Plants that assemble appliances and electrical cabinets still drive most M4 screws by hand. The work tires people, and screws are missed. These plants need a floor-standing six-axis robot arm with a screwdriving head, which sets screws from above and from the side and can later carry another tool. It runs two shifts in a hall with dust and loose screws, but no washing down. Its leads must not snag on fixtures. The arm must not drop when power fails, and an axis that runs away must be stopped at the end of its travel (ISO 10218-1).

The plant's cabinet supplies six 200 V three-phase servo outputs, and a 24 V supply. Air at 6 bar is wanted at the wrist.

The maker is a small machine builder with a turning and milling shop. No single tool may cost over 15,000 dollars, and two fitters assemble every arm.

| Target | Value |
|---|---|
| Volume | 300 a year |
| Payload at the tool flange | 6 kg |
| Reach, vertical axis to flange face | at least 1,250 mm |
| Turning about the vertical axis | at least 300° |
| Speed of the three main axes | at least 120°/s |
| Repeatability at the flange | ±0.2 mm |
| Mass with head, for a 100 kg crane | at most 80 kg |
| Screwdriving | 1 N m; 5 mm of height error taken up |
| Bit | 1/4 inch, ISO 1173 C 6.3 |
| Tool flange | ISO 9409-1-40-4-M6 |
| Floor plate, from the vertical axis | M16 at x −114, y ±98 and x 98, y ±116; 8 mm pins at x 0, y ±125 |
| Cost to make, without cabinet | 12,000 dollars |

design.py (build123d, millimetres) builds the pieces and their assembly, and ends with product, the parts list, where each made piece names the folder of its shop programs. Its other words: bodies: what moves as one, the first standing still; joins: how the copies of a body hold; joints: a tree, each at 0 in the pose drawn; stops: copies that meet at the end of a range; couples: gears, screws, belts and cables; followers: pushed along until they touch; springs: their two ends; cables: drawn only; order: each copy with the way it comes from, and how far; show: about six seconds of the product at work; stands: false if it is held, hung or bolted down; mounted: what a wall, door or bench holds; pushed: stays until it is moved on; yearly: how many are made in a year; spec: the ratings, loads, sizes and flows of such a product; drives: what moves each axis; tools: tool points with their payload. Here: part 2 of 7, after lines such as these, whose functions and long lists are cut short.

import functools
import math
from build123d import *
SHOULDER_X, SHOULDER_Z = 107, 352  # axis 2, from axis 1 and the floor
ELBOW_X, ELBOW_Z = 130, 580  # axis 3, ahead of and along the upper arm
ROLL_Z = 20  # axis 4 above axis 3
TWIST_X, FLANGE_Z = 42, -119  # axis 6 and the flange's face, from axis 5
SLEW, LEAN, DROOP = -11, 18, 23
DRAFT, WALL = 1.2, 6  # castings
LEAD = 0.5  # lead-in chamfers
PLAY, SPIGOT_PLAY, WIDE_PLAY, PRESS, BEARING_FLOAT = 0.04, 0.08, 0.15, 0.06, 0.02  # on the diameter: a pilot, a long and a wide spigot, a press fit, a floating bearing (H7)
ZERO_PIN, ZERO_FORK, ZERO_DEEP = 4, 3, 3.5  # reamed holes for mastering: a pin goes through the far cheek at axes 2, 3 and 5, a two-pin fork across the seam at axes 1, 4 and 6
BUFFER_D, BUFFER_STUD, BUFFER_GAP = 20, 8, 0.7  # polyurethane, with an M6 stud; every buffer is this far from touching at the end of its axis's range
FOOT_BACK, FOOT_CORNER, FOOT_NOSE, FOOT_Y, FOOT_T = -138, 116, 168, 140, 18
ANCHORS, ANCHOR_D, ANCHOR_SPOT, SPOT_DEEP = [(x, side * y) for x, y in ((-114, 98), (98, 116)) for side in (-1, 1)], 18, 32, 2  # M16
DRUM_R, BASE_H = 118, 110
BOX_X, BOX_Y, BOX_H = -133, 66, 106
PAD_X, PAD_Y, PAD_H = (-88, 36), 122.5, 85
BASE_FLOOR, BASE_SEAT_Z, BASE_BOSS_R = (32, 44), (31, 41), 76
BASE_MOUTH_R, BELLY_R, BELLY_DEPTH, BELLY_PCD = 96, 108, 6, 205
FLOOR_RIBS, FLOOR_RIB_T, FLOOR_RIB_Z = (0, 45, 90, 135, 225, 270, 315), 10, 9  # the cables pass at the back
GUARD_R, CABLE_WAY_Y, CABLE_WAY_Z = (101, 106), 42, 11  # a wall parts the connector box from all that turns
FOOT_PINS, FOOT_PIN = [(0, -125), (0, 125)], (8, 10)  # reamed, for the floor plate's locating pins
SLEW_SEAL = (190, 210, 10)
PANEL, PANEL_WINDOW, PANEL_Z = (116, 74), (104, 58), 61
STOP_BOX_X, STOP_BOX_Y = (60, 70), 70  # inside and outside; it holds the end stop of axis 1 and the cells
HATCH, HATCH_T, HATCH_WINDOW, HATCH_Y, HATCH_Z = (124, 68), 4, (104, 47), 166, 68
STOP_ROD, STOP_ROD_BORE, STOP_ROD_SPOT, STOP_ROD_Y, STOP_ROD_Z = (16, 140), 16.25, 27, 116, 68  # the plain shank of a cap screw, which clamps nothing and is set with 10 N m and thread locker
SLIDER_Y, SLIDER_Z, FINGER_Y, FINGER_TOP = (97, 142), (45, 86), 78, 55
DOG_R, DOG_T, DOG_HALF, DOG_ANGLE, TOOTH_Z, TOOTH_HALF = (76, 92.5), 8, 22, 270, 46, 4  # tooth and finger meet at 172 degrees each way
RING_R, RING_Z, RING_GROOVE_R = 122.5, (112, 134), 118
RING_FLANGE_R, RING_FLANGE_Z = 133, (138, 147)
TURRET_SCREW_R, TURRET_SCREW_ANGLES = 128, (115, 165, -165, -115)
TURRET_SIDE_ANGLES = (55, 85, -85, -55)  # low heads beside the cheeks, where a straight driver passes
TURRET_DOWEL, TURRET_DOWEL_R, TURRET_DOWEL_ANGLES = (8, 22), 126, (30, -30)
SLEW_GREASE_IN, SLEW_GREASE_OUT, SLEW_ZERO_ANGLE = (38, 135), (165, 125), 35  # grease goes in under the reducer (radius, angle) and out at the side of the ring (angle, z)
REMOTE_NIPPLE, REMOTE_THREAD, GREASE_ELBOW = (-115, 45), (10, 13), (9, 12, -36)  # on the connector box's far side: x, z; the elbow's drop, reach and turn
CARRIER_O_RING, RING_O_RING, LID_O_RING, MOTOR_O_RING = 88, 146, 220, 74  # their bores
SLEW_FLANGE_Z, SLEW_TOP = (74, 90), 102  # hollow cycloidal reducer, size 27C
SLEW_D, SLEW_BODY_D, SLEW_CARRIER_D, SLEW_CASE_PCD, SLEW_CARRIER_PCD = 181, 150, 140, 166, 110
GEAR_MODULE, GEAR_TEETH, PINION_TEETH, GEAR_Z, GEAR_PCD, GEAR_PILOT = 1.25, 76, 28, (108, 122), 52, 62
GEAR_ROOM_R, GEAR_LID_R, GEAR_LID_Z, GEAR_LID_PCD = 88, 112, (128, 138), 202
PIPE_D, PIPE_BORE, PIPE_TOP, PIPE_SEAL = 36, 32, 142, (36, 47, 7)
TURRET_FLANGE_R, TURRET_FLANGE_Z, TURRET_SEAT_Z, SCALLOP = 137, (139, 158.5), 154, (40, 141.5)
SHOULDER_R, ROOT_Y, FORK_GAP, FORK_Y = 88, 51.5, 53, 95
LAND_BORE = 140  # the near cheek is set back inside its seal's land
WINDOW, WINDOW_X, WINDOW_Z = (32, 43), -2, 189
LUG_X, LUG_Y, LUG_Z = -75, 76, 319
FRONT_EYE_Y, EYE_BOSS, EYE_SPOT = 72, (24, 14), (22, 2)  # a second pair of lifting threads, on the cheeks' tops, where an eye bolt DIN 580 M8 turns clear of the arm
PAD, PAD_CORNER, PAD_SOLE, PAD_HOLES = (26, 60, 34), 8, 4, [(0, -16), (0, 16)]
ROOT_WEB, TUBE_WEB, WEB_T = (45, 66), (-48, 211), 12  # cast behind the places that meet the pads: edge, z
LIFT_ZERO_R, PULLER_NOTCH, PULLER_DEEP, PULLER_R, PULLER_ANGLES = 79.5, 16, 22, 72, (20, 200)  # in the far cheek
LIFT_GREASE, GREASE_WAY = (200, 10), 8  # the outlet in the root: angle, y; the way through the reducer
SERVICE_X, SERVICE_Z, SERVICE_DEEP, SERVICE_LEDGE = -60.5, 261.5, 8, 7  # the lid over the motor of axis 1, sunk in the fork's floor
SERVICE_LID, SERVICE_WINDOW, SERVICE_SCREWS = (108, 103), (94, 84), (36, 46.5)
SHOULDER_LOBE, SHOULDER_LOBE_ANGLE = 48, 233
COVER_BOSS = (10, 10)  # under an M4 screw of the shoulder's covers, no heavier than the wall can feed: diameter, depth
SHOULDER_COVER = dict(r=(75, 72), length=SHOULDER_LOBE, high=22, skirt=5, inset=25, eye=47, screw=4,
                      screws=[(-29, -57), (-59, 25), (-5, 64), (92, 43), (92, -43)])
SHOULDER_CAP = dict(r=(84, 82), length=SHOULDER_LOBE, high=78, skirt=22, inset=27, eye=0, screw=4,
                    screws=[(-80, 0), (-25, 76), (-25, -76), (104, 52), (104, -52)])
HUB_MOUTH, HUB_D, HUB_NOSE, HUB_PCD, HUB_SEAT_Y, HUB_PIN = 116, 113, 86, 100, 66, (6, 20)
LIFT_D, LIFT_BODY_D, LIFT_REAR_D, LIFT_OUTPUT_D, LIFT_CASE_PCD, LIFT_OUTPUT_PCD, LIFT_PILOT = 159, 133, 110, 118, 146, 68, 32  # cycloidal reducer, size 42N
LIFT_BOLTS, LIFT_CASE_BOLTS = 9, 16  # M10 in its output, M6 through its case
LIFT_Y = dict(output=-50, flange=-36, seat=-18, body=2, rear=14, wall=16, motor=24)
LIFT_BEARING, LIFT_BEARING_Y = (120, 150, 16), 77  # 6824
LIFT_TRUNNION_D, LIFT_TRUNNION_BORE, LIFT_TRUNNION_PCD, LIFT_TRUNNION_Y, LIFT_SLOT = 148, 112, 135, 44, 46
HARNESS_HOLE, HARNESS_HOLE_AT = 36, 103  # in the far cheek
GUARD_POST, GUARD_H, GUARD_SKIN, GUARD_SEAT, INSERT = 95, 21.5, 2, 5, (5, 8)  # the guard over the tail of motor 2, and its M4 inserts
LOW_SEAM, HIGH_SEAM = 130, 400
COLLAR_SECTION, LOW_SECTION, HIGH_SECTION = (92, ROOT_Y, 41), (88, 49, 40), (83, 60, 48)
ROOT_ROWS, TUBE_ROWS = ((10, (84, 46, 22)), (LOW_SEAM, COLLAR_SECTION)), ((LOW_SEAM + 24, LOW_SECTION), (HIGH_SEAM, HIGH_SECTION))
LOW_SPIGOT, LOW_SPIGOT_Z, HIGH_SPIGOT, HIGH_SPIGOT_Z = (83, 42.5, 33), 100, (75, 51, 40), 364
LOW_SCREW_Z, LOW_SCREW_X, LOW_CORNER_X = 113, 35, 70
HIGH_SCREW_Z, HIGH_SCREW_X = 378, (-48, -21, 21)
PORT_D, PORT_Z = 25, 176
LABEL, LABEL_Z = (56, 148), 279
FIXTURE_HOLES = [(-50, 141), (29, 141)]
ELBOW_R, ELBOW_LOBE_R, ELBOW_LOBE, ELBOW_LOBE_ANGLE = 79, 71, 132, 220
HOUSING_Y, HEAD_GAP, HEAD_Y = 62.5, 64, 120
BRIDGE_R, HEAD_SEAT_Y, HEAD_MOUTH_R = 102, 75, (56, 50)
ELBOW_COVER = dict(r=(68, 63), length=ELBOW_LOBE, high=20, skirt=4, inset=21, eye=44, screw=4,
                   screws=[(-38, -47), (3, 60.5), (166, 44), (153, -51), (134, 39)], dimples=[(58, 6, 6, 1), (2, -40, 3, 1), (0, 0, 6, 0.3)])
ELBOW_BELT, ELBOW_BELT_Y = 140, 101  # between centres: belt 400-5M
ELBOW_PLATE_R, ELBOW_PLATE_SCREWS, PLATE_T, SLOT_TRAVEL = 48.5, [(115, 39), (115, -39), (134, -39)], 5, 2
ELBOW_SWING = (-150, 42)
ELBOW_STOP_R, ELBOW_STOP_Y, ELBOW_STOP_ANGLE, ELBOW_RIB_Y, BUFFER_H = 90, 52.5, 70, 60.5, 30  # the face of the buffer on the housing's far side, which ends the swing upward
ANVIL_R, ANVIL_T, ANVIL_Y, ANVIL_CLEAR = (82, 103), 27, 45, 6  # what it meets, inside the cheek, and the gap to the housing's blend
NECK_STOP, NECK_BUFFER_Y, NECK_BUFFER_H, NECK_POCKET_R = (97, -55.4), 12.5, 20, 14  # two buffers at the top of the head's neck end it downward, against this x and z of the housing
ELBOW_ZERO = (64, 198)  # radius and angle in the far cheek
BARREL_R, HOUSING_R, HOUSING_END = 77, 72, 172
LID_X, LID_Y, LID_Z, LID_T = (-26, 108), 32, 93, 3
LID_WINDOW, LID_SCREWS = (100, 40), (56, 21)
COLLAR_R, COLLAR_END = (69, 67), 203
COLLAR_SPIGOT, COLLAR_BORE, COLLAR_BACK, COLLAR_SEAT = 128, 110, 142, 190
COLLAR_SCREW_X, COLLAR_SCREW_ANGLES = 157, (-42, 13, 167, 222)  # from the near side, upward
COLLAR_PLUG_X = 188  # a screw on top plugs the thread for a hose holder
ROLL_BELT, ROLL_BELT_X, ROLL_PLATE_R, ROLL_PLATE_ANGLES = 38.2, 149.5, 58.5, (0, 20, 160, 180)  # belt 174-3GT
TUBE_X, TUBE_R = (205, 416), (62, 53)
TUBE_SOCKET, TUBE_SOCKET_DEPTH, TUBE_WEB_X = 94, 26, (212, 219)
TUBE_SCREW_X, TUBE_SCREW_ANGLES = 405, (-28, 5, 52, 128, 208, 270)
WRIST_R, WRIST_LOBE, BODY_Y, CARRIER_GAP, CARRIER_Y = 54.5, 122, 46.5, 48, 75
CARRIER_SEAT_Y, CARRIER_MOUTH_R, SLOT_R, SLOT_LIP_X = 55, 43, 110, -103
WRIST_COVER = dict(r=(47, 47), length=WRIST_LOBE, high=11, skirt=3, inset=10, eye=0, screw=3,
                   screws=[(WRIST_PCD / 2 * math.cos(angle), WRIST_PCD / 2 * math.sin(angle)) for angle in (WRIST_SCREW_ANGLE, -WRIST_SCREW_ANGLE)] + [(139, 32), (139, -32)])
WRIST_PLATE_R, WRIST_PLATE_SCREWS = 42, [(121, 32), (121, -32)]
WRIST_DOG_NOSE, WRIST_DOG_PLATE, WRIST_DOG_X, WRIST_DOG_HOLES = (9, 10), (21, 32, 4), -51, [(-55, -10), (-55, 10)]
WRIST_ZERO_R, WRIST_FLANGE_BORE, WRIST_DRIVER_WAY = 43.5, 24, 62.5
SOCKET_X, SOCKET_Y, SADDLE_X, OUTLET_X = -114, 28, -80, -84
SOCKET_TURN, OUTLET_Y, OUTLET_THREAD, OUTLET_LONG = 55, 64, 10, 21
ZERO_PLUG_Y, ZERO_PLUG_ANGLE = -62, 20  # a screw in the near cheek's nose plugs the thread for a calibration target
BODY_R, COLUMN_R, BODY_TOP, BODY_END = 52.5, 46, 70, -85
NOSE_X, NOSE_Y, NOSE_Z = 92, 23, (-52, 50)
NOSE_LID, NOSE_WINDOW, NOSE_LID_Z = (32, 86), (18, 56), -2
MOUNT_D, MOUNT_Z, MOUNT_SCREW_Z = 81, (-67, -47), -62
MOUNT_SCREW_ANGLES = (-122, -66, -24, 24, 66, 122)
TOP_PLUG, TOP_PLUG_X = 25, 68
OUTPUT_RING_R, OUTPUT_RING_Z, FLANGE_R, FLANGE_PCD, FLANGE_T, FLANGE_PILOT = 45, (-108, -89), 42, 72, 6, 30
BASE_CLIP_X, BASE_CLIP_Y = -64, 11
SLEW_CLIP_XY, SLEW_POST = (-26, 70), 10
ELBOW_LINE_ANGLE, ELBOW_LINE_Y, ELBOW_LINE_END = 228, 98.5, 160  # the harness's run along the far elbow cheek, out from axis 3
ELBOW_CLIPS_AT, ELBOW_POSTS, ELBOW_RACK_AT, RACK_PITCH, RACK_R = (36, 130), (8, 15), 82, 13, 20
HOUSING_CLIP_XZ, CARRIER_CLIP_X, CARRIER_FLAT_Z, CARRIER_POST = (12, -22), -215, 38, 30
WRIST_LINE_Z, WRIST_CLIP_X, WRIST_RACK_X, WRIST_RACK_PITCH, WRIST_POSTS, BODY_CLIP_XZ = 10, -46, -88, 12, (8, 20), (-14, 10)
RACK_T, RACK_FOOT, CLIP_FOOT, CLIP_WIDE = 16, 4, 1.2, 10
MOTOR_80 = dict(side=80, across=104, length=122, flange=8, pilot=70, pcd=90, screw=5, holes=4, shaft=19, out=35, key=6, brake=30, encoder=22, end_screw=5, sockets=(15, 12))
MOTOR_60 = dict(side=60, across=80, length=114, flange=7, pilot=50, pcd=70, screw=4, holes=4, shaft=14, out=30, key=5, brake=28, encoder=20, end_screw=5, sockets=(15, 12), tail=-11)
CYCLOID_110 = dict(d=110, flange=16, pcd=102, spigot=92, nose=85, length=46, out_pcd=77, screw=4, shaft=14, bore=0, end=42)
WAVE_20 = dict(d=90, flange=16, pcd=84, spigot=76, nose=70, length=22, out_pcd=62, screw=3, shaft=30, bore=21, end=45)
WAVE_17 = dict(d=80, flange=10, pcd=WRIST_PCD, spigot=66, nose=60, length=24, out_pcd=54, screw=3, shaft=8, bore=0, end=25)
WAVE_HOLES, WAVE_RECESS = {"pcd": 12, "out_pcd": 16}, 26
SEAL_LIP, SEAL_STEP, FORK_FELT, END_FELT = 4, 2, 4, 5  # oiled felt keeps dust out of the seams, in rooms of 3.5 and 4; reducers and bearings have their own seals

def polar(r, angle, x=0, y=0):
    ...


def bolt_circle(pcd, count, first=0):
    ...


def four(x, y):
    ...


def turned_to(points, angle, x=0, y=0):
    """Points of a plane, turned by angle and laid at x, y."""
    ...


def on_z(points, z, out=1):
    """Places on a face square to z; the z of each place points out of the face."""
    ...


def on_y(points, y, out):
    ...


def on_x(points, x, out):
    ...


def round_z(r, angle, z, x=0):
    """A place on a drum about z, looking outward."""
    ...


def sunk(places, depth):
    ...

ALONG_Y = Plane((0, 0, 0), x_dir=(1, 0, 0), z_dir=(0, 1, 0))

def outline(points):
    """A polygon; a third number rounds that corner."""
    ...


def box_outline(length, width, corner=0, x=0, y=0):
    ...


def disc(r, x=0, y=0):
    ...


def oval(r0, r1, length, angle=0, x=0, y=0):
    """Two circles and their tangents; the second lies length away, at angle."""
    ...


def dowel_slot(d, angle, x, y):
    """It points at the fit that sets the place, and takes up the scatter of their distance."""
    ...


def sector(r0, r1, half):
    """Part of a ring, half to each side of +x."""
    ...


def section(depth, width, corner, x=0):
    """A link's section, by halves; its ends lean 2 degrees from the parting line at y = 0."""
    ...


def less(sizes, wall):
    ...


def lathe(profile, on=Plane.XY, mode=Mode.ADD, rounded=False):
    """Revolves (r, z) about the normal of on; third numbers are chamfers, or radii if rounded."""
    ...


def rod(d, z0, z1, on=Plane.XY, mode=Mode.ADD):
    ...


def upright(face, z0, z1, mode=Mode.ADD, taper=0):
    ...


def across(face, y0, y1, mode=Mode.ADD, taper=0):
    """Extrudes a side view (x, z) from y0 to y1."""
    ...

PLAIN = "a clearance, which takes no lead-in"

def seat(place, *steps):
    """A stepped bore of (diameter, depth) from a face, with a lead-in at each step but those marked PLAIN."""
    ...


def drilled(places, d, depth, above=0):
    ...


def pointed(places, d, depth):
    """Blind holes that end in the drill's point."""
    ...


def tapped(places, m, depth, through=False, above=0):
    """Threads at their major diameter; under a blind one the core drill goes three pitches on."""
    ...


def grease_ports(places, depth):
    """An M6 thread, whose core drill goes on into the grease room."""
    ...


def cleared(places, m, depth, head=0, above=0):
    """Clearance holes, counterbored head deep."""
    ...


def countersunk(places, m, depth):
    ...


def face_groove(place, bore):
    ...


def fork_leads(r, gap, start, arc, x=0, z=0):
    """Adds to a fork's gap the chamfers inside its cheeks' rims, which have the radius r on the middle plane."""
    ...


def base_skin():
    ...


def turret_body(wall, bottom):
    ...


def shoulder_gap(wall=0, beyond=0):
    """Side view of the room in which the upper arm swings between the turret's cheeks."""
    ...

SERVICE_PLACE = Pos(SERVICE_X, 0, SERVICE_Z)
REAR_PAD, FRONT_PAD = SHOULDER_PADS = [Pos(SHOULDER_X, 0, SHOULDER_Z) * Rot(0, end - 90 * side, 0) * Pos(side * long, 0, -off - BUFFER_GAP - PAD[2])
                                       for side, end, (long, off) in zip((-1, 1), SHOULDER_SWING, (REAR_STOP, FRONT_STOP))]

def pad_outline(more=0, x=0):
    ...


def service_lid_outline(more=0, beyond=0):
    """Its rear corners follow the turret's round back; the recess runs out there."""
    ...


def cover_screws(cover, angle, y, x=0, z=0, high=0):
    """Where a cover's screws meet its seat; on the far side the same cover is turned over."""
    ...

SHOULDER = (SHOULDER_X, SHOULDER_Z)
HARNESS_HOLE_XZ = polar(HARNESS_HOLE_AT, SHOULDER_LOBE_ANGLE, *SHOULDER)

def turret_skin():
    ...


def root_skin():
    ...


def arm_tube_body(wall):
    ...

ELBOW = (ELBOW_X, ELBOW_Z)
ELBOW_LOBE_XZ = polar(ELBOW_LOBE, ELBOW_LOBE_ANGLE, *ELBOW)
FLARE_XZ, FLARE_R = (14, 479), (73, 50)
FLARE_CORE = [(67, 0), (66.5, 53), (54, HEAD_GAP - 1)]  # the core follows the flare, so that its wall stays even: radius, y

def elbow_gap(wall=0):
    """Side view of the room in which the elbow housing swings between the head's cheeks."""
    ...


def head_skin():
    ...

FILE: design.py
# ======== Where the screws sit, in the frames of their links ========

def wave_holes(wave, which, x=0, y=0):
    return turned_to(bolt_circle(wave[which], WAVE_HOLES[which], 180 / WAVE_HOLES[which]), 0, x, y)


def motor_holes(motor):
    return bolt_circle(motor["pcd"], motor["holes"], 45)


def round_arm(xs, z, low, high):
    """Places on both sides of the upper arm, between two of its sections (z, sizes)."""
    share = (z - low[0]) / (high[0] - low[0])
    depth, width, corner = (a + (b - a) * share for a, b in zip(low[1], high[1]))
    flat = depth - corner - (width - corner) * math.tan(math.radians(2))
    places = []
    for side in (-1, 1):
        for x in xs:
            out = math.copysign(max(abs(x) - flat, 0) / corner, x)
            way = Vector(out, side * math.sqrt(1 - out * out), 0)
            places.append(Plane(Vector(x, side * (width - corner) + way.Y * corner, z) - way * FLUSH, x_dir=(0, 0, 1), z_dir=way).location)
    return places


def round_forearm(x, r, angles, z=0):
    return [Plane((x, -u, z + v), x_dir=(1, 0, 0), z_dir=(0, -u, v)).location for u, v in (polar(r, angle) for angle in angles)]


FLUSH = 0.4  # countersunk heads lie this far under a curved skin
CARRIER_BOLTS = on_z(bolt_circle(SLEW_CARRIER_PCD, 8, 22.5), BASE_SEAT_Z[0], -1)
BELLY_SCREWS = on_z(bolt_circle(BELLY_PCD, 6, 30), BELLY_DEPTH, -1)
PANEL_HOLES, HATCH_HOLES = four(PANEL[0] / 2 - 6, PANEL[1] / 2 - 6), four(HATCH[0] / 2 - 10, HATCH[1] / 2 - 6.5)
PANEL_PLACE = Plane((BOX_X, 0, PANEL_Z), x_dir=(0, -1, 0), z_dir=(-1, 0, 0)).location  # z points out of the base
HATCH_PLACE = Plane((0, HATCH_Y + HATCH_T, HATCH_Z), x_dir=(1, 0, 0), z_dir=(0, -1, 0)).location  # z points into the base
PANEL_SCREWS = [PANEL_PLACE * place for place in on_z(PANEL_HOLES, 0)]
HATCH_SCREWS = [HATCH_PLACE * place for place in on_z(HATCH_HOLES, HATCH_T, -1)]
STOP_AXIS = Plane((0, STOP_ROD_Y, STOP_ROD_Z), x_dir=(0, 1, 0), z_dir=(1, 0, 0))
STOP_ROD_HOLES = [on_x([(STOP_ROD_Y, STOP_ROD_Z)], side * (STOP_BOX_X[1] - SPOT_DEEP), side)[0] for side in (-1, 1)]
BASE_ZERO, RING_ZERO = round_z(DRUM_R - 1, SLEW_ZERO_ANGLE, BASE_H - 8), round_z(RING_R, SLEW_ZERO_ANGLE, RING_Z[0] + 6)
SLEW_OUTLET = round_z(RING_R, *SLEW_GREASE_OUT)
SLEW_INLET = Rot(0, 0, SLEW_GREASE_IN[1]) * on_z([(SLEW_GREASE_IN[0], 0)], BASE_SEAT_Z[0], -1)[0]
REMOTE_PLACE = on_y([REMOTE_NIPPLE], BOX_Y + 2 - REMOTE_NIPPLE[1] * math.tan(math.radians(DRAFT)), 1)[0]
CASE_BOLTS = on_z(bolt_circle(SLEW_CASE_PCD, 12, DOG_ANGLE - 15), SLEW_FLANGE_Z[0], -1)  # the first two also hold the stop's dog
GEAR_SCREWS = on_z(bolt_circle(GEAR_PCD, 6), GEAR_Z[1])
GEAR_LID_SCREWS = on_z(bolt_circle(GEAR_LID_PCD, 6, 30), GEAR_LID_Z[1])
TURRET_SCREWS, TURRET_SIDE_SCREWS = (on_z([polar(TURRET_SCREW_R, angle) for angle in angles], TURRET_SEAT_Z) for angles in (TURRET_SCREW_ANGLES, TURRET_SIDE_ANGLES))
TURRET_DOWELS = on_z([polar(TURRET_DOWEL_R, angle) for angle in TURRET_DOWEL_ANGLES], RING_FLANGE_Z[1])
SCALLOPS = on_z([polar(SCALLOP[1], angle) for angle in TURRET_SCREW_ANGLES + TURRET_SIDE_ANGLES + TURRET_DOWEL_ANGLES], TURRET_SEAT_Z)

SERVICE_PLACES = [SERVICE_PLACE * place for place in on_z(four(*SERVICE_SCREWS), 0)]
LUG_MIDDLE = (LUG_Y + FORK_GAP) / 2
# The robot is lifted by four eye bolts and a spreader, with axis 2 at -20 and axis 3 at 40 from the pose: its centre of mass then lies 35 ahead of axis 1, amid the four.
LIFTING_EYES = on_z([(LUG_X + 15, side * LUG_MIDDLE) for side in (-1, 1)], LUG_Z - LUG_MIDDLE * math.tan(math.radians(DRAFT)) - EYE_SPOT[1])  # M8
FRONT_EYES = on_z([(SHOULDER_X, side * FRONT_EYE_Y) for side in (-1, 1)], SHOULDER_Z + SHOULDER_R + 1 - FRONT_EYE_Y * math.tan(math.radians(DRAFT)) - EYE_SPOT[1])
PAD_SCREWS = [pad * place for pad in SHOULDER_PADS for place in on_z(PAD_HOLES, 0)]

HUB_END_Y = HUB_SEAT_Y + 10
HUB_DOWEL, *HUB_SCREWS = on_y(turned_to(bolt_circle(HUB_PCD, 18), 0, *SHOULDER), -HUB_END_Y, -1)
HUB_PORT = on_y([SHOULDER], -HUB_END_Y, -1)[0]
ROOT_PORT = Rot(0, 90 - LIFT_GREASE[0], 0) * Pos(0, LIFT_GREASE[1], SHOULDER_R + 1)
TURRET_ZERO, ROOT_ZERO = on_y([(SHOULDER_X + LIFT_ZERO_R, SHOULDER_Z)], FORK_Y, 1)[0], on_y([(LIFT_ZERO_R, 0)], ROOT_Y, 1)[0]  # in line when the upper arm stands upright
PULLER_NOTCHES = on_y([polar(PULLER_R, angle, *SHOULDER) for angle in PULLER_ANGLES], FORK_Y, 1)
HUB_BOLTS = on_y(turned_to(bolt_circle(LIFT_OUTPUT_PCD, LIFT_BOLTS), 0, *SHOULDER), -HUB_END_Y, -1)
SHOULDER_COVER_SCREWS = cover_screws(SHOULDER_COVER, SHOULDER_LOBE_ANGLE, -FORK_Y, *SHOULDER)
SHOULDER_CAP_SCREWS = cover_screws(SHOULDER_CAP, SHOULDER_LOBE_ANGLE, FORK_Y, *SHOULDER)
LIFT_CASE_SCREWS = on_y(bolt_circle(LIFT_CASE_PCD, LIFT_CASE_BOLTS, 180 / LIFT_CASE_BOLTS), LIFT_Y["flange"], -1)
LIFT_TRUNNION_SCREWS = on_y(bolt_circle(LIFT_TRUNNION_PCD, 6), ROOT_Y, 1)

LOW_SCREWS = round_arm((-LOW_SCREW_X, LOW_SCREW_X), LOW_SCREW_Z, *ROOT_ROWS)
LOW_CORNER_SCREWS = round_arm((-LOW_CORNER_X, LOW_CORNER_X), LOW_SCREW_Z, *ROOT_ROWS)
HIGH_SCREWS = round_arm(HIGH_SCREW_X, HIGH_SCREW_Z, *TUBE_ROWS)
FIXTURE_SCREWS = on_y(FIXTURE_HOLES, FLUSH - ROOT_Y, -1)

ELBOW_CASE_SCREWS = on_y(wave_holes(CYCLOID_110, "pcd", x=ELBOW_X, y=ELBOW_Z), -HEAD_SEAT_Y, -1)
ELBOW_TRUNNION_HOLES = bolt_circle(CYCLOID_110["pcd"], 8, 22.5)
ELBOW_TRUNNION_SCREWS = on_y(turned_to(ELBOW_TRUNNION_HOLES, 0, *ELBOW), HEAD_SEAT_Y, 1)
ELBOW_PLATE_PLACES = on_y(turned_to(ELBOW_PLATE_SCREWS, ELBOW_LOBE_ANGLE, *ELBOW), -HEAD_SEAT_Y, -1)
ELBOW_COVER_SCREWS = [cover_screws(ELBOW_COVER, ELBOW_LOBE_ANGLE, side * HEAD_Y, *ELBOW) for side in (-1, 1)]  # the last stands on a spacer
ELBOW_SPACERS = [sunk(screws[-1:], HEAD_Y - HEAD_SEAT_Y)[0] for screws in ELBOW_COVER_SCREWS]
HEAD_ZERO, HOUSING_ZERO = on_y([polar(*ELBOW_ZERO, *ELBOW)], HEAD_SEAT_Y, 1)[0], on_y([polar(*ELBOW_ZERO)], HOUSING_Y, 1)[0]  # in line when the forearm is square to the upper arm
ELBOW_BUFFER = Rot(0, -ELBOW_STOP_ANGLE, 0) * Pos(ELBOW_STOP_R, ELBOW_STOP_Y, -BUFFER_H) * Rot(-DRAFT, 0, 0)
NECK_SEAT = Pos(ELBOW_X, 0, ELBOW_Z) * Rot(0, LEAN + DROOP + ELBOW_SWING[1], 0) * Pos(NECK_STOP[0], 0, NECK_STOP[1] - BUFFER_GAP - NECK_BUFFER_H)
NECK_BUFFERS = [NECK_SEAT * Pos(0, side * NECK_BUFFER_Y, 0) for side in (-1, 1)]
ELBOW_OUTPUT_Y = CYCLOID_110["length"] - HEAD_SEAT_Y
ELBOW_OUTPUT_SCREWS = on_y(wave_holes(CYCLOID_110, "out_pcd"), ELBOW_OUTPUT_Y + 8, 1)
LID_MIDDLE = sum(LID_X) / 2
LID_PLACES = on_z(turned_to(four(*LID_SCREWS), 0, LID_MIDDLE), LID_Z)

COLLAR_SCREWS = round_forearm(COLLAR_SCREW_X, HOUSING_R + 2 * FLUSH, COLLAR_SCREW_ANGLES) + round_forearm(COLLAR_SCREW_X, HOUSING_R - FLUSH, [90])
COLLAR_PLUG = round_forearm(COLLAR_PLUG_X, sum(COLLAR_R) / 2 + FLUSH, [90])
ROLL_CASE_SCREWS = on_x(wave_holes(WAVE_20, "pcd"), COLLAR_SEAT, -1)
ROLL_OUTPUT_SCREWS = on_x(wave_holes(WAVE_20, "out_pcd"), TUBE_WEB_X[1], 1)
ROLL_PLATE_HOLES = [polar(ROLL_PLATE_R, angle) for angle in ROLL_PLATE_ANGLES]
ROLL_PLATE_PLACES = on_x(ROLL_PLATE_HOLES, COLLAR_BACK, -1)
TUBE_SCREWS = round_forearm(TUBE_SCREW_X, TUBE_R[1], TUBE_SCREW_ANGLES)
COLLAR_ZERO, TUBE_ZERO = round_forearm(COLLAR_END - 6, COLLAR_R[1] + 0.4, [180])[0], round_forearm(TUBE_X[0] + 6, TUBE_R[0] - 0.2, [180])[0]

WRIST_CASE_HOLES = [on_y(wave_holes(WAVE_17, "pcd"), side * CARRIER_SEAT_Y, side) for side in (-1, 1)]
WRIST_CASE_SCREWS = [[place for k, place in enumerate(holes) if k not in (2, 9)] for holes in WRIST_CASE_HOLES]  # spacers take the other two
WRIST_COVER_SCREWS = [cover_screws(WRIST_COVER, 180, side * CARRIER_Y) for side in (-1, 1)]
WRIST_SPACERS = [sunk(screws, CARRIER_Y - CARRIER_SEAT_Y) for screws in WRIST_COVER_SCREWS]
WRIST_PLATE_PLACES = on_y(turned_to(WRIST_PLATE_SCREWS, 180), -CARRIER_SEAT_Y, -1)
WRIST_DOG_PLACE, CARRIER_ZERO = on_y([(0, 0)], -CARRIER_SEAT_Y, -1)[0], on_y([(-WRIST_ZERO_R, 0)], CARRIER_SEAT_Y, 1)[0]
WRIST_DOG_SCREWS = on_y(WRIST_DOG_HOLES, -CARRIER_SEAT_Y, -1)
BODY_ZERO = on_y([(0, WRIST_ZERO_R)], BODY_Y, 1)[0]  # in line with the carrier's when the wrist is straight
WRIST_OUTPUT_Y = WAVE_17["length"] - CARRIER_SEAT_Y
WRIST_OUTPUT_SCREWS = on_y(wave_holes(WAVE_17, "out_pcd"), WRIST_OUTPUT_Y + 6, 1)


def on_carrier(x, y, side):
    """A place on the carrier's top (1) or underside (-1), which lean by the draft."""
    lean = math.tan(math.radians(DRAFT))
    return Plane((x, y, side * (WRIST_R + 0.8 - abs(y) * lean)), x_dir=(1, 0, 0), z_dir=(0, math.copysign(lean, y), side)).location


SOCKETS = [on_carrier(SOCKET_X, SOCKET_Y, 1) * Rot(0, 0, SOCKET_TURN), on_carrier(SOCKET_X, SOCKET_Y, -1) * Rot(0, 0, -90)]  # both look to the far side, past the wrist body
SADDLE, AIR_OUTLET = on_carrier(SADDLE_X, -63, -1), on_carrier(OUTLET_X, OUTLET_Y, -1)
ZERO_PLUG = Rot(0, 90 - ZERO_PLUG_ANGLE, 0) * on_carrier(0, ZERO_PLUG_Y, 1)
SADDLE_SCREWS = [SADDLE * Pos(x, 0, 0) for x in (-11, 11)]

MOUNT_SCREWS = [round_z(COLUMN_R - 0.6, angle, MOUNT_SCREW_Z, TWIST_X) for angle in MOUNT_SCREW_ANGLES]
COLUMN_ZERO = round_z(COLUMN_R + 0.3, 90, BODY_END + 5, TWIST_X)
TWIST_CASE_Z = MOUNT_Z[0] - WAVE_17["flange"]
TWIST_OUTPUT_Z = TWIST_CASE_Z - WAVE_17["length"]
TWIST_CASE_SCREWS = on_z(wave_holes(WAVE_17, "pcd"), TWIST_CASE_Z, -1)
TWIST_OUTPUT_SCREWS = on_z(wave_holes(WAVE_17, "out_pcd"), OUTPUT_RING_Z[0] + 3.2, -1)
FLANGE_SCREWS = on_z(bolt_circle(FLANGE_PCD, 4, 22.5), OUTPUT_RING_Z[0] - FLANGE_T, -1)
NOSE_HOLES = [(0, side * (NOSE_LID[1] / 2 - 7)) for side in (-1, 1)]
NOSE_PLACE = Plane((NOSE_X, 0, NOSE_LID_Z), x_dir=(0, 1, 0), z_dir=(1, 0, 0)).location
HOOD_SLOPE = math.degrees(math.atan2(BODY_TOP + 10 - NOSE_Z[1], 68))
TOP_PLUG_PLACE = Pos(TOP_PLUG_X, 0, BODY_TOP + 3 - (TOP_PLUG_X - 42) * math.tan(math.radians(HOOD_SLOPE))) * Rot(0, HOOD_SLOPE, 0)
BUMPER = Plane((TWIST_X - COLUMN_R + 0.2, 0, -72), x_dir=(0, 0, 1), z_dir=(1, 0, 0)).location


def clip_reach(bore, m):
    """From a P-clip's screw to the middle of its loop."""
    return bore / 2 + 2 * m + 1.5


def clip_loop(place, bore, m):
    """A clip's place has its z out of the face, its x along the run and its y toward the loop."""
    return place * Pos(0, clip_reach(bore, m), bore / 2 + CLIP_FOOT)


HARNESS_CLIP, TURRET_CLIP, SHOULDER_CLIP, FOREARM_CLIP, LEAD_CLIP, CABLE_CLIP = (19, 4), (25, 4), (23, 4), (15, 4), (11, 4), (9, 3)  # bore and screw
BASE_CLIPS = [on_z([(BASE_CLIP_X, side * (BASE_CLIP_Y + clip_reach(*HARNESS_CLIP)))], BASE_SEAT_Z[0], -1)[0] * Rot(0, 0, 90 - 90 * side) for side in (1, -1)]  # power, signals
SLEW_CLIP = Pos(SLEW_CLIP_XY[0], SLEW_CLIP_XY[1] - clip_reach(*TURRET_CLIP), GEAR_LID_Z[1] + SLEW_POST)
GUARD_Y, GUARD_HALF = LIFT_Y["motor"] + MOTOR_80["flange"] + GUARD_POST, MOTOR_80["side"] / 2
GUARD_PLACE = on_y([(0, 0)], GUARD_Y, 1)[0]
GUARD_CLIPS = [Plane((clip_reach(*SHOULDER_CLIP), GUARD_Y + CLIP_WIDE / 2, GUARD_HALF), x_dir=(0, 1, 0)).location,
               Plane((-GUARD_HALF, GUARD_Y + CLIP_WIDE / 2, -10), x_dir=(0, 0, 1), z_dir=(-1, 0, 0)).location]  # the harness, the leads of motor 2
ELBOW_LINE = Plane((ELBOW_X, 0, ELBOW_Z), x_dir=(polar(1, ELBOW_LINE_ANGLE)[0], 0, polar(1, ELBOW_LINE_ANGLE)[1]), z_dir=(0, 1, 0)).location
ELBOW_POST_FEET = [ELBOW_LINE * Pos(ELBOW_CLIPS_AT[0], clip_reach(*HARNESS_CLIP), HEAD_SEAT_Y + ELBOW_POSTS[1] - ELBOW_POSTS[0]) * Rot(0, 0, 180),
                   ELBOW_LINE * Pos(ELBOW_CLIPS_AT[1], -clip_reach(*HARNESS_CLIP), HEAD_SEAT_Y)]  # on the trunnion, on the cheek
ELBOW_RACK, ELBOW_RACK_HOLES = ELBOW_LINE * Pos(ELBOW_RACK_AT, 0, HEAD_SEAT_Y), [(0, side * (RACK_R + 5)) for side in (-1, 1)]
ELBOW_RACK_SCREWS = [ELBOW_RACK * place for place in on_z(ELBOW_RACK_HOLES, 0)]
HOUSING_POST = on_y([HOUSING_CLIP_XZ], ELBOW_OUTPUT_Y + 8, 1)[0]
SPIGOT_POST = on_z([(CARRIER_CLIP_X, 0)], CARRIER_FLAT_Z, -1)[0] * Rot(0, 0, 180)
CABLE_POST = on_y([(WRIST_CLIP_X, WRIST_LINE_Z + clip_reach(*CABLE_CLIP))], CARRIER_SEAT_Y, 1)[0]
WRIST_RACK, WRIST_RACK_HOLES = on_y([(WRIST_RACK_X, WRIST_LINE_Z)], CARRIER_SEAT_Y, 1)[0], [(0, side * (WRIST_RACK_PITCH + 5)) for side in (-1, 1)]
WRIST_RACK_SCREWS = [WRIST_RACK * place for place in on_z(WRIST_RACK_HOLES, 0)]
BODY_POST = on_y([BODY_CLIP_XZ], WRIST_OUTPUT_Y + 6, 1)[0] * Rot(0, 0, -90)

STOCK = 2.5  # on cored seats


def cored(d):
    return d - 2 * STOCK


def shifted(place, features):
    return [place * feature for feature in features]


@functools.cache
def base_room():
    with BuildPart() as room:
        rod(2 * BASE_MOUTH_R, 0, FOOT_T + 4)
        lathe([(0, FOOT_T), (DRUM_R - WALL, FOOT_T, 4), (DRUM_R - WALL - 1, BASE_H - 17, 4), (SLEW_SEAL[0] / 2 + 2.5, BASE_H - 17), (SLEW_SEAL[0] / 2 + 2.5, BASE_H), (0, BASE_H)], rounded=True)
        upright(box_outline(PAD_X[1] - PAD_X[0] - 14, PAD_Y - 19, 5, sum(PAD_X) / 2, -PAD_Y / 2), FOOT_T + 1, PAD_H - WALL)
        stop_room = box_outline(2 * STOP_BOX_X[0], HATCH_Y - WALL - STOP_BOX_Y, 5, 0, (HATCH_Y - WALL + STOP_BOX_Y) / 2)
        upright(stop_room, FOOT_T + 1, BASE_H - 16)
        upright((stop_room - disc(DRUM_R - WALL)).face(), BASE_H - 16, BOX_H - WALL)
        with BuildPart(mode=Mode.SUBTRACT):  # the floor is tied to the wall all round
            upright(box_outline(300, 300, 0, 0, SLIDER_Y[1] + 4 - 150), *BASE_FLOOR)
            lathe([(0, BASE_SEAT_Z[0] - 2), (BASE_BOSS_R - 8, BASE_SEAT_Z[0] - 2), (BASE_BOSS_R, BASE_FLOOR[0] + 1), (0, BASE_FLOOR[0] + 1)])
            rib = outline([(BASE_BOSS_R + 1, BASE_FLOOR[0]), (BASE_BOSS_R + 3, FOOT_T + 2), (BASE_MOUTH_R - 4, FLOOR_RIB_Z), (DRUM_R, FLOOR_RIB_Z), (DRUM_R, BASE_FLOOR[0])])
            for angle in FLOOR_RIBS:
                extrude(Rot(0, 0, angle) * (Plane.XZ * rib), FLOOR_RIB_T / 2, both=True)
            upright(Rot(0, 0, 180) * sector(GUARD_R[0], DRUM_R, 38), BASE_FLOOR[1], BASE_H - 16)
            rod(cored(PIPE_D), 0, BASE_H, mode=Mode.SUBTRACT)
        connector_room = box_outline(45, 2 * BOX_Y - 12, 5, BOX_X + WALL + 22.5)
        upright((connector_room - disc(GUARD_R[1])).face(), FOOT_T + 2, BASE_H - 16)
        upright(box_outline(45, 2 * CABLE_WAY_Y, 5, BOX_X + WALL + 22.5), CABLE_WAY_Z, BASE_FLOOR[0])
    return room.part


def make_base():
    with BuildPart() as base:
        add(base_skin())
        add(base_room(), mode=Mode.SUBTRACT)
        seat(Pos(0, 0, BASE_H), (SLEW_SEAL[1], SLEW_SEAL[2]), (SLEW_SEAL[0] + 10, 18, PLAIN))
        seat(Pos(0, 0, BASE_FLOOR[1]), (SLEW_CARRIER_D, BASE_FLOOR[1] - BASE_SEAT_Z[1]))
        rod(2 * BELLY_R, 0, BELLY_DEPTH, mode=Mode.SUBTRACT)
        rod(2 * BASE_BOSS_R, BASE_SEAT_Z[0] - 3, BASE_SEAT_Z[0], mode=Mode.SUBTRACT)
        seat(on_z([(0, 0)], BASE_SEAT_Z[0], -1)[0], (PIPE_D, 12))
        cleared(CARRIER_BOLTS, 8, 12)
        face_groove(Pos(0, 0, BASE_SEAT_Z[1]), CARRIER_O_RING)
        tapped([SLEW_INLET], 6, BASE_SEAT_Z[1] - BASE_SEAT_Z[0], through=True)
        drilled([REMOTE_PLACE], REMOTE_THREAD[0], 8, above=1)  # M10 x 1
        tapped(BASE_CLIPS, 4, 6)
        drilled(STOP_ROD_HOLES[:1], STOP_ROD_SPOT, 0, above=SPOT_DEEP)
        drilled(STOP_ROD_HOLES[:1], STOP_ROD_BORE, 10)
        tapped(STOP_ROD_HOLES[1:], STOP_ROD[0], 10, through=True, above=SPOT_DEEP)
        pointed(on_z(FOOT_PINS, 0, -1), *FOOT_PIN)
        pointed([BASE_ZERO], ZERO_FORK, ZERO_DEEP)
        tapped(BELLY_SCREWS, 4, 7.5)
        drilled(on_z(ANCHORS, FOOT_T), ANCHOR_D, FOOT_T)
        drilled(on_z(ANCHORS, FOOT_T), ANCHOR_SPOT, SPOT_DEEP)
        extrude(Plane(PANEL_PLACE) * box_outline(160, 100, 0, 0, 9.5), 10, mode=Mode.SUBTRACT)
        extrude(Plane(PANEL_PLACE) * box_outline(*PANEL_WINDOW, 8), -10, mode=Mode.SUBTRACT)
        extrude(Plane(HATCH_PLACE).offset(HATCH_T) * box_outline(2 * STOP_BOX_X[1], 2 * HATCH_Z), -10, mode=Mode.SUBTRACT)
        extrude(Plane(HATCH_PLACE) * box_outline(*HATCH_WINDOW, 8), HATCH_T + WALL, mode=Mode.SUBTRACT)
        tapped(PANEL_SCREWS + HATCH_SCREWS, 4, 6.5, through=True)
    return base.part


SHOULDER_AXIS = Plane((SHOULDER_X, 0, SHOULDER_Z), x_dir=(1, 0, 0), z_dir=(0, 1, 0))


@functools.cache
def turret_room():
    with BuildPart() as room:
        add(turret_body(WALL, TURRET_FLANGE_Z[0]))
        across(shoulder_gap(WALL, 30), -FORK_GAP - WALL, FORK_GAP + WALL, Mode.SUBTRACT)
        extrude(Plane(SERVICE_PLACE) * box_outline(SERVICE_LID[0] + 15, 2 * (FORK_GAP + WALL)), -SERVICE_LEDGE, mode=Mode.SUBTRACT)
        extrude(Plane(SERVICE_PLACE) * box_outline(SERVICE_LID[0] + 15, 2 * (FORK_GAP + WALL)), SERVICE_DEEP, mode=Mode.SUBTRACT)
        rod(HUB_MOUTH + 6, -HUB_SEAT_Y - 2, -FORK_GAP, SHOULDER_AXIS, Mode.SUBTRACT)
        rod(2 * SHOULDER_R, LIFT_BEARING_Y - 3, FORK_Y, SHOULDER_AXIS, Mode.SUBTRACT)
        for place in SHOULDER_COVER_SCREWS + SHOULDER_CAP_SCREWS[3:]:  # bosses under the covers' screws
            rod(COVER_BOSS[0], -COVER_BOSS[1], 0, Plane(place), Mode.SUBTRACT)
        for place in FRONT_EYES:
            rod(EYE_BOSS[0], -EYE_BOSS[1], EYE_SPOT[1], Plane(place), Mode.SUBTRACT)
        extrude(Plane(REAR_PAD).offset(-2 * WALL) * box_outline(PAD[0], PAD[1] + 3 + 2 * WALL), PAD[2], mode=Mode.SUBTRACT)
        extrude(Plane(FRONT_PAD).offset(-10) * box_outline(PAD[0] + 12 + 2 * WALL, PAD[1] + 18 + 2 * WALL, 15), PAD[2] + 10, mode=Mode.SUBTRACT)
        extrude(Plane(REAR_PAD) * (pad_outline(1.5) + pad_outline(1.5, -PAD[0] / 2)).face(), PAD[2])
        extrude(Plane(FRONT_PAD) * box_outline(PAD[0] + 32, PAD[1] + 8, 6, 10), PAD[2] + 10)  # with room to bulge
        rod(cored(HUB_MOUTH), -FORK_Y, -HUB_SEAT_Y - 2, SHOULDER_AXIS)
        rod(cored(HUB_NOSE), -HUB_SEAT_Y - 3, -FORK_GAP + 1, SHOULDER_AXIS)
        rod(cored(LIFT_BEARING[1]), FORK_GAP - 1, FORK_Y, SHOULDER_AXIS)
        rod(cored(2 * RING_FLANGE_R), TURRET_FLANGE_Z[0], RING_FLANGE_Z[1] - STOCK)
        across(shoulder_gap(), -FORK_GAP, FORK_GAP)
        fork_leads(SHOULDER_R + 1, FORK_GAP, -30, 168, *SHOULDER)
        rod(LAND_BORE, -FORK_GAP - 1, -FORK_GAP, SHOULDER_AXIS)
        extrude(Plane(SERVICE_PLACE) * service_lid_outline(1.5, 30), SERVICE_DEEP)
        extrude(Plane(SERVICE_PLACE) * box_outline(*SERVICE_WINDOW, 12), -PAD[2])
    return room.part


def turret_slot():
    return dowel_slot(TURRET_DOWEL[0], 90, *polar(TURRET_DOWEL_R, TURRET_DOWEL_ANGLES[1]))


def make_turret():
    with BuildPart() as turret:
        add(turret_skin())
        add(turret_room(), mode=Mode.SUBTRACT)
        seat(on_z([(0, 0)], TURRET_FLANGE_Z[0], -1)[0], (2 * RING_FLANGE_R, RING_FLANGE_Z[1] - TURRET_FLANGE_Z[0]))
        drilled(SCALLOPS, SCALLOP[0], 0, above=6)
        cleared(TURRET_SCREWS + TURRET_SIDE_SCREWS, 6, 8)
        drilled(TURRET_DOWELS[:1], TURRET_DOWEL[0], 0, above=8)
        upright(turret_slot(), RING_FLANGE_Z[1], TURRET_SEAT_Z, Mode.SUBTRACT)
        seat(on_y([SHOULDER], -FORK_Y, -1)[0], (HUB_MOUTH, FORK_Y - HUB_SEAT_Y), (HUB_NOSE, FORK_Y - FORK_GAP + 1))
        seat(on_y([SHOULDER], FORK_Y, 1)[0], (LIFT_BEARING[1] + BEARING_FLOAT, FORK_Y - FORK_GAP + 1))
        tapped(sunk(HUB_SCREWS, HUB_END_Y - HUB_SEAT_Y), 6, HUB_SEAT_Y - FORK_GAP, through=True)
        drilled([HUB_DOWEL], HUB_PIN[0], HUB_END_Y - FORK_GAP)
        tapped(SHOULDER_COVER_SCREWS + SHOULDER_CAP_SCREWS[3:], 4, 10, through=True)
        tapped(SHOULDER_CAP_SCREWS[:3], 4, 10)
        tapped(SERVICE_PLACES, 3, SERVICE_LEDGE, through=True)
        drilled(LIFTING_EYES + FRONT_EYES, EYE_SPOT[0], 0, above=EYE_SPOT[1] + 1)
        tapped(LIFTING_EYES, 8, 16)
        tapped(FRONT_EYES, 8, EYE_BOSS[1], through=True)
        tapped(PAD_SCREWS[:2], 4, 7.5)
        tapped(PAD_SCREWS[2:], 4, 10, through=True)
        drilled([TURRET_ZERO], ZERO_PIN, FORK_Y - FORK_GAP)
        drilled(PULLER_NOTCHES, PULLER_NOTCH, PULLER_DEEP)  # a puller's hooks reach behind the bearing
        drilled(on_y([HARNESS_HOLE_XZ], FORK_Y, 1), HARNESS_HOLE, 22)
        across(box_outline(*WINDOW, 3.5, WINDOW_X, WINDOW_Z), -FORK_Y, WALL + 1 - FORK_Y, Mode.SUBTRACT)
    return turret.part


def seal_steps(r, half):
    """Steps for the felt rings at both ends of a barrel."""
    for side in (-1, 1):
        lathe([(r - SEAL_LIP, side * (half - SEAL_STEP)), (r + 2, side * (half - SEAL_STEP)), (r + 2, side * (half + 1)), (r - SEAL_LIP, side * (half + 1))], ALONG_Y, Mode.SUBTRACT)


def spigot_outline(sizes, more=0):
    depth, width, corner = less(sizes, -more)
    return box_outline(2 * depth, 2 * width, corner)


@functools.cache
def root_room():
    y, socket = LIFT_Y, less(LOW_SPIGOT, STOCK)
    with BuildPart() as room:
        loft([Plane.XY.offset(z) * spigot_outline(sizes) for z, sizes in ((40, (77, 40, 20)), (LOW_SPIGOT_Z - 8, (socket[0], 40.5, 27)), (LOW_SPIGOT_Z - 4, socket), (LOW_SEAM, socket))], ruled=True)
        rod(2 * (SHOULDER_R - WALL), -4, 33, ALONG_Y)
        upright(box_outline(SHOULDER_R, 2 * ROOT_Y, 0, ROOT_WEB[0] + SHOULDER_R / 2), ROOT_WEB[1] - WEB_T / 2, ROOT_WEB[1] + WEB_T / 2, Mode.SUBTRACT)
        lathe([(0, -60), (SHOULDER_R - 1, -60), (SHOULDER_R - 1, -5), (LIFT_BODY_D / 2 + 3, -5), (LIFT_BODY_D / 2 + 3, y["body"] + 7), (LIFT_REAR_D / 2 + 7, y["body"] + 10),
               (LIFT_REAR_D / 2 + 7, y["motor"] + 2), (0, y["motor"] + 2)], ALONG_Y, Mode.SUBTRACT)  # the cup that holds the reducer
        rod(2 * SHOULDER_R - 2, 33, 60, ALONG_Y, Mode.SUBTRACT)
        rod(14, LIFT_REAR_D / 2 - SHOULDER_R, 0, Plane(ROOT_PORT), Mode.SUBTRACT)  # carries the grease outlet across the hollow
        lathe([(0, -ROOT_Y), (LIFT_D / 2 - 2, -ROOT_Y), (LIFT_D / 2 - 2, y["seat"] - STOCK), (LIFT_BODY_D / 2 - STOCK, y["seat"] - STOCK), (LIFT_BODY_D / 2 - STOCK, y["body"] - 1),
               (LIFT_REAR_D / 2 + 1.5, y["body"] - 1), (LIFT_REAR_D / 2 + 1.5, y["wall"]), (MOTOR_80["pilot"] / 2 - STOCK, y["wall"]), (MOTOR_80["pilot"] / 2 - STOCK, y["motor"] + 2),
               (LIFT_TRUNNION_BORE / 2 + 1, y["motor"] + 2), (LIFT_TRUNNION_BORE / 2 + 1, ROOT_Y), (0, ROOT_Y)], ALONG_Y)
        across(box_outline(LIFT_SLOT, 60, 5, 0, 62), y["motor"] + 4, 41)  # the harness's way up into the arm
        across(box_outline(LIFT_SLOT, 38, 8, 0, 59), 40, ROOT_Y)
    return room.part

def make_arm_root():
    y = LIFT_Y
    with BuildPart() as root:
        add(root_skin())
        add(root_room(), mode=Mode.SUBTRACT)
        seat(on_y([(0, 0)], -ROOT_Y, -1)[0], (LIFT_D + 1, y["seat"] + ROOT_Y), (LIFT_BODY_D, y["body"] + 1 + ROOT_Y))
        seat(on_y([(0, 0)], ROOT_Y, 1)[0], (LIFT_TRUNNION_D, ROOT_Y - LIFT_TRUNNION_Y))
        rod(LIFT_TRUNNION_BORE - 2, y["motor"], y["motor"] + 3, ALONG_Y, Mode.SUBTRACT)
        seat(on_y([(0, 0)], y["motor"], 1)[0], (MOTOR_80["pilot"], 9))
        face_groove(on_y([(0, 0)], y["motor"], 1)[0], MOTOR_O_RING)
        seal_steps(SHOULDER_R, ROOT_Y)
        tapped(sunk(LIFT_CASE_SCREWS, y["seat"] - y["flange"]), 6, 16, through=True)
        tapped(sunk(LIFT_TRUNNION_SCREWS, ROOT_Y - LIFT_TRUNNION_Y), 5, 11, through=True)
        tapped(on_y(turned_to(motor_holes(MOTOR_80), 0), y["motor"], 1), 5, 8, through=True)
        upright(spigot_outline(LOW_SPIGOT), LOW_SPIGOT_Z - 2, LOW_SEAM, Mode.SUBTRACT)
        countersunk(LOW_SCREWS, 6, 11)
        countersunk(LOW_CORNER_SCREWS, 4, 12)
        grease_ports([ROOT_PORT], SHOULDER_R - LIFT_REAR_D / 2)
        pointed([ROOT_ZERO], ZERO_PIN, 2 * ZERO_DEEP)
    return root.part


@functools.cache
def arm_tube_room():
    low, high = less(LOW_SPIGOT, 7), less(HIGH_SPIGOT, STOCK)
    rows = [(LOW_SPIGOT_Z, low), (LOW_SEAM + 4, low), (LOW_SEAM + 30, less(LOW_SECTION, 5)), (HIGH_SPIGOT_Z - 24, (79, 52, 41)), (HIGH_SPIGOT_Z - 6, high), (HIGH_SEAM, high)]
    with BuildPart() as room:
        loft([Plane.XY.offset(z) * section(*sizes) for z, sizes in rows], ruled=True)
        across(box_outline(100, WEB_T, 4, TUBE_WEB[0] - 50, TUBE_WEB[1]), -HIGH_SECTION[1], HIGH_SECTION[1], Mode.SUBTRACT)
    return room.part


def label_place():
    (z0, low), (z1, high) = TUBE_ROWS
    lean = (high[1] - low[1]) / (z1 - z0)
    return Plane((0, -low[1] - (LABEL_Z - z0) * lean, LABEL_Z), x_dir=(1, 0, 0), z_dir=(0, -1, -lean))


@functools.cache
def arm_tube_skin():
    with BuildPart() as tube:
        add(arm_tube_body(0))
        extrude(label_place().offset(1) * box_outline(LABEL[0] + 2, LABEL[1] + 2, 7), -1.6, taper=30, mode=Mode.SUBTRACT)  # field for the maker's label
    return tube.part


def make_arm_tube():
    with BuildPart() as tube:
        add(arm_tube_skin())
        upright(spigot_outline(LOW_SPIGOT, -PLAY), LOW_SPIGOT_Z, LOW_SEAM)
        chamfer(tube.edges().group_by(Axis.Z)[0], 2 * LEAD)
        add(arm_tube_room(), mode=Mode.SUBTRACT)
        upright(spigot_outline(HIGH_SPIGOT), HIGH_SPIGOT_Z - 2, HIGH_SEAM, Mode.SUBTRACT)
        tapped(LOW_SCREWS, 6, 18, through=True)
        tapped(LOW_CORNER_SCREWS, 4, 19, through=True)
        countersunk(HIGH_SCREWS, 5, 12)
        tapped(FIXTURE_SCREWS, 5, 18, through=True, above=1)
        drilled(on_y([(0, PORT_Z)], -LOW_SECTION[1] - 3, -1), PORT_D, 12)
    return tube.part


def along_lobe(face):
    """Lays a view of the elbow cheek, drawn with x from axis 3 toward the motor, on the head."""
    return Pos(*ELBOW) * Rot(0, 0, ELBOW_LOBE_ANGLE) * face


def neck_pocket(more=0):
    return oval(NECK_POCKET_R + more, NECK_POCKET_R + more, 2 * NECK_BUFFER_Y, 90, 0, -NECK_BUFFER_Y)


def head_mouth(more=0):
    return along_lobe(oval(HEAD_MOUTH_R[0] + more, HEAD_MOUTH_R[1] + more, ELBOW_LOBE))


ELBOW_AXIS = Plane((ELBOW_X, 0, ELBOW_Z), x_dir=(1, 0, 0), z_dir=(0, 1, 0))


@functools.cache
def head_room():
    with BuildPart() as room:
        inner = less(HIGH_SPIGOT, 7)
        rows = [(HIGH_SPIGOT_Z, inner, 0), (HIGH_SEAM + 4, inner, 0), (HIGH_SEAM + 22, (76, 54, 42), 0), (470, (75, 54, 42), 0), (500, (70, 54, 42), 3), (528, (55, 53, 42), 16)]
        loft([Plane.XY.offset(z) * section(*sizes, x) for z, sizes, x in rows], ruled=True)
        across(disc(ELBOW_LOBE_R - WALL, *ELBOW_LOBE_XZ), -HEAD_GAP + 1, HEAD_GAP - 1)
        flare = [*FLARE_CORE, (0, HEAD_GAP - 1)]
        lathe([(r, -y) for r, y in flare[:0:-1]] + flare, Plane((FLARE_XZ[0], 0, FLARE_XZ[1]), x_dir=(1, 0, 0), z_dir=(0, 1, 0)))
        across(elbow_gap(5), -HEAD_GAP, HEAD_GAP, Mode.SUBTRACT)
        for side in (-1, 1):
            with BuildPart() as cheek:
                across(along_lobe(oval(ELBOW_R - WALL, ELBOW_LOBE_R - WALL, ELBOW_LOBE)), side * (HEAD_GAP + WALL), side * (HEAD_Y - 8))
                across(head_mouth(4), side * HEAD_GAP, side * (HEAD_SEAT_Y + 2), Mode.SUBTRACT)
                across(head_mouth(-2), side * (HEAD_Y - 9), side * HEAD_Y)
        across(along_lobe(box_outline(MOTOR_60["side"] + 6, MOTOR_60["side"] + 4, 6, ELBOW_BELT + 1)), -HEAD_SEAT_Y - 3, HEAD_SEAT_Y + 3)
        rod(cored(CYCLOID_110["spigot"]), -HEAD_SEAT_Y - 3, HEAD_SEAT_Y + 3, ELBOW_AXIS)
        extrude(Plane(NECK_SEAT).offset(-5) * neck_pocket(5), NECK_BUFFER_H, mode=Mode.SUBTRACT)
        extrude(Plane(NECK_SEAT).offset(-BUFFER_STUD - 1) * neck_pocket(-6), NECK_BUFFER_H, mode=Mode.SUBTRACT)
        across(elbow_gap(), -HEAD_GAP, HEAD_GAP)
        fork_leads(ELBOW_R + 1, HEAD_GAP, ELBOW_LOBE_ANGLE + 90, 180, *ELBOW)
        extrude(Plane(NECK_SEAT) * neck_pocket(), NECK_BUFFER_H)
        anvil = box_outline(ANVIL_R[1] - ANVIL_R[0], ANVIL_T, 2, sum(ANVIL_R) / 2, BUFFER_GAP + ANVIL_T / 2)
        across(Pos(*ELBOW) * Rot(0, 0, ELBOW_STOP_ANGLE - LEAN - DROOP - ELBOW_SWING[0]) * anvil, ANVIL_Y, HEAD_GAP, Mode.SUBTRACT)
    return room.part


def make_arm_head():
    with BuildPart() as head:
        add(head_skin())
        upright(spigot_outline(HIGH_SPIGOT, -PLAY), HIGH_SPIGOT_Z, HIGH_SEAM)
        chamfer(head.edges().group_by(Axis.Z)[0], 2 * LEAD)
        add(head_room(), mode=Mode.SUBTRACT)
        for side, screws in zip((-1, 1), ELBOW_COVER_SCREWS):
            across(head_mouth(), side * HEAD_SEAT_Y, side * HEAD_Y, Mode.SUBTRACT)
            seat(on_y([ELBOW], side * HEAD_SEAT_Y, side)[0], (CYCLOID_110["spigot"], 12))
            tapped(screws[:-1], 4, 8, through=True)
        tapped(ELBOW_CASE_SCREWS + ELBOW_TRUNNION_SCREWS + ELBOW_PLATE_PLACES + ELBOW_SPACERS + ELBOW_RACK_SCREWS + ELBOW_POST_FEET[1:], 4, 12.5, through=True)
        tapped(NECK_BUFFERS, 6, BUFFER_STUD + 1, through=True)
        tapped(HIGH_SCREWS, 5, 19, through=True)
        drilled([HEAD_ZERO], ZERO_PIN, HEAD_SEAT_Y - HEAD_GAP)
    return head.part


ROLL_AXIS = Plane((0, 0, ROLL_Z), x_dir=(0, 1, 0), z_dir=(1, 0, 0))
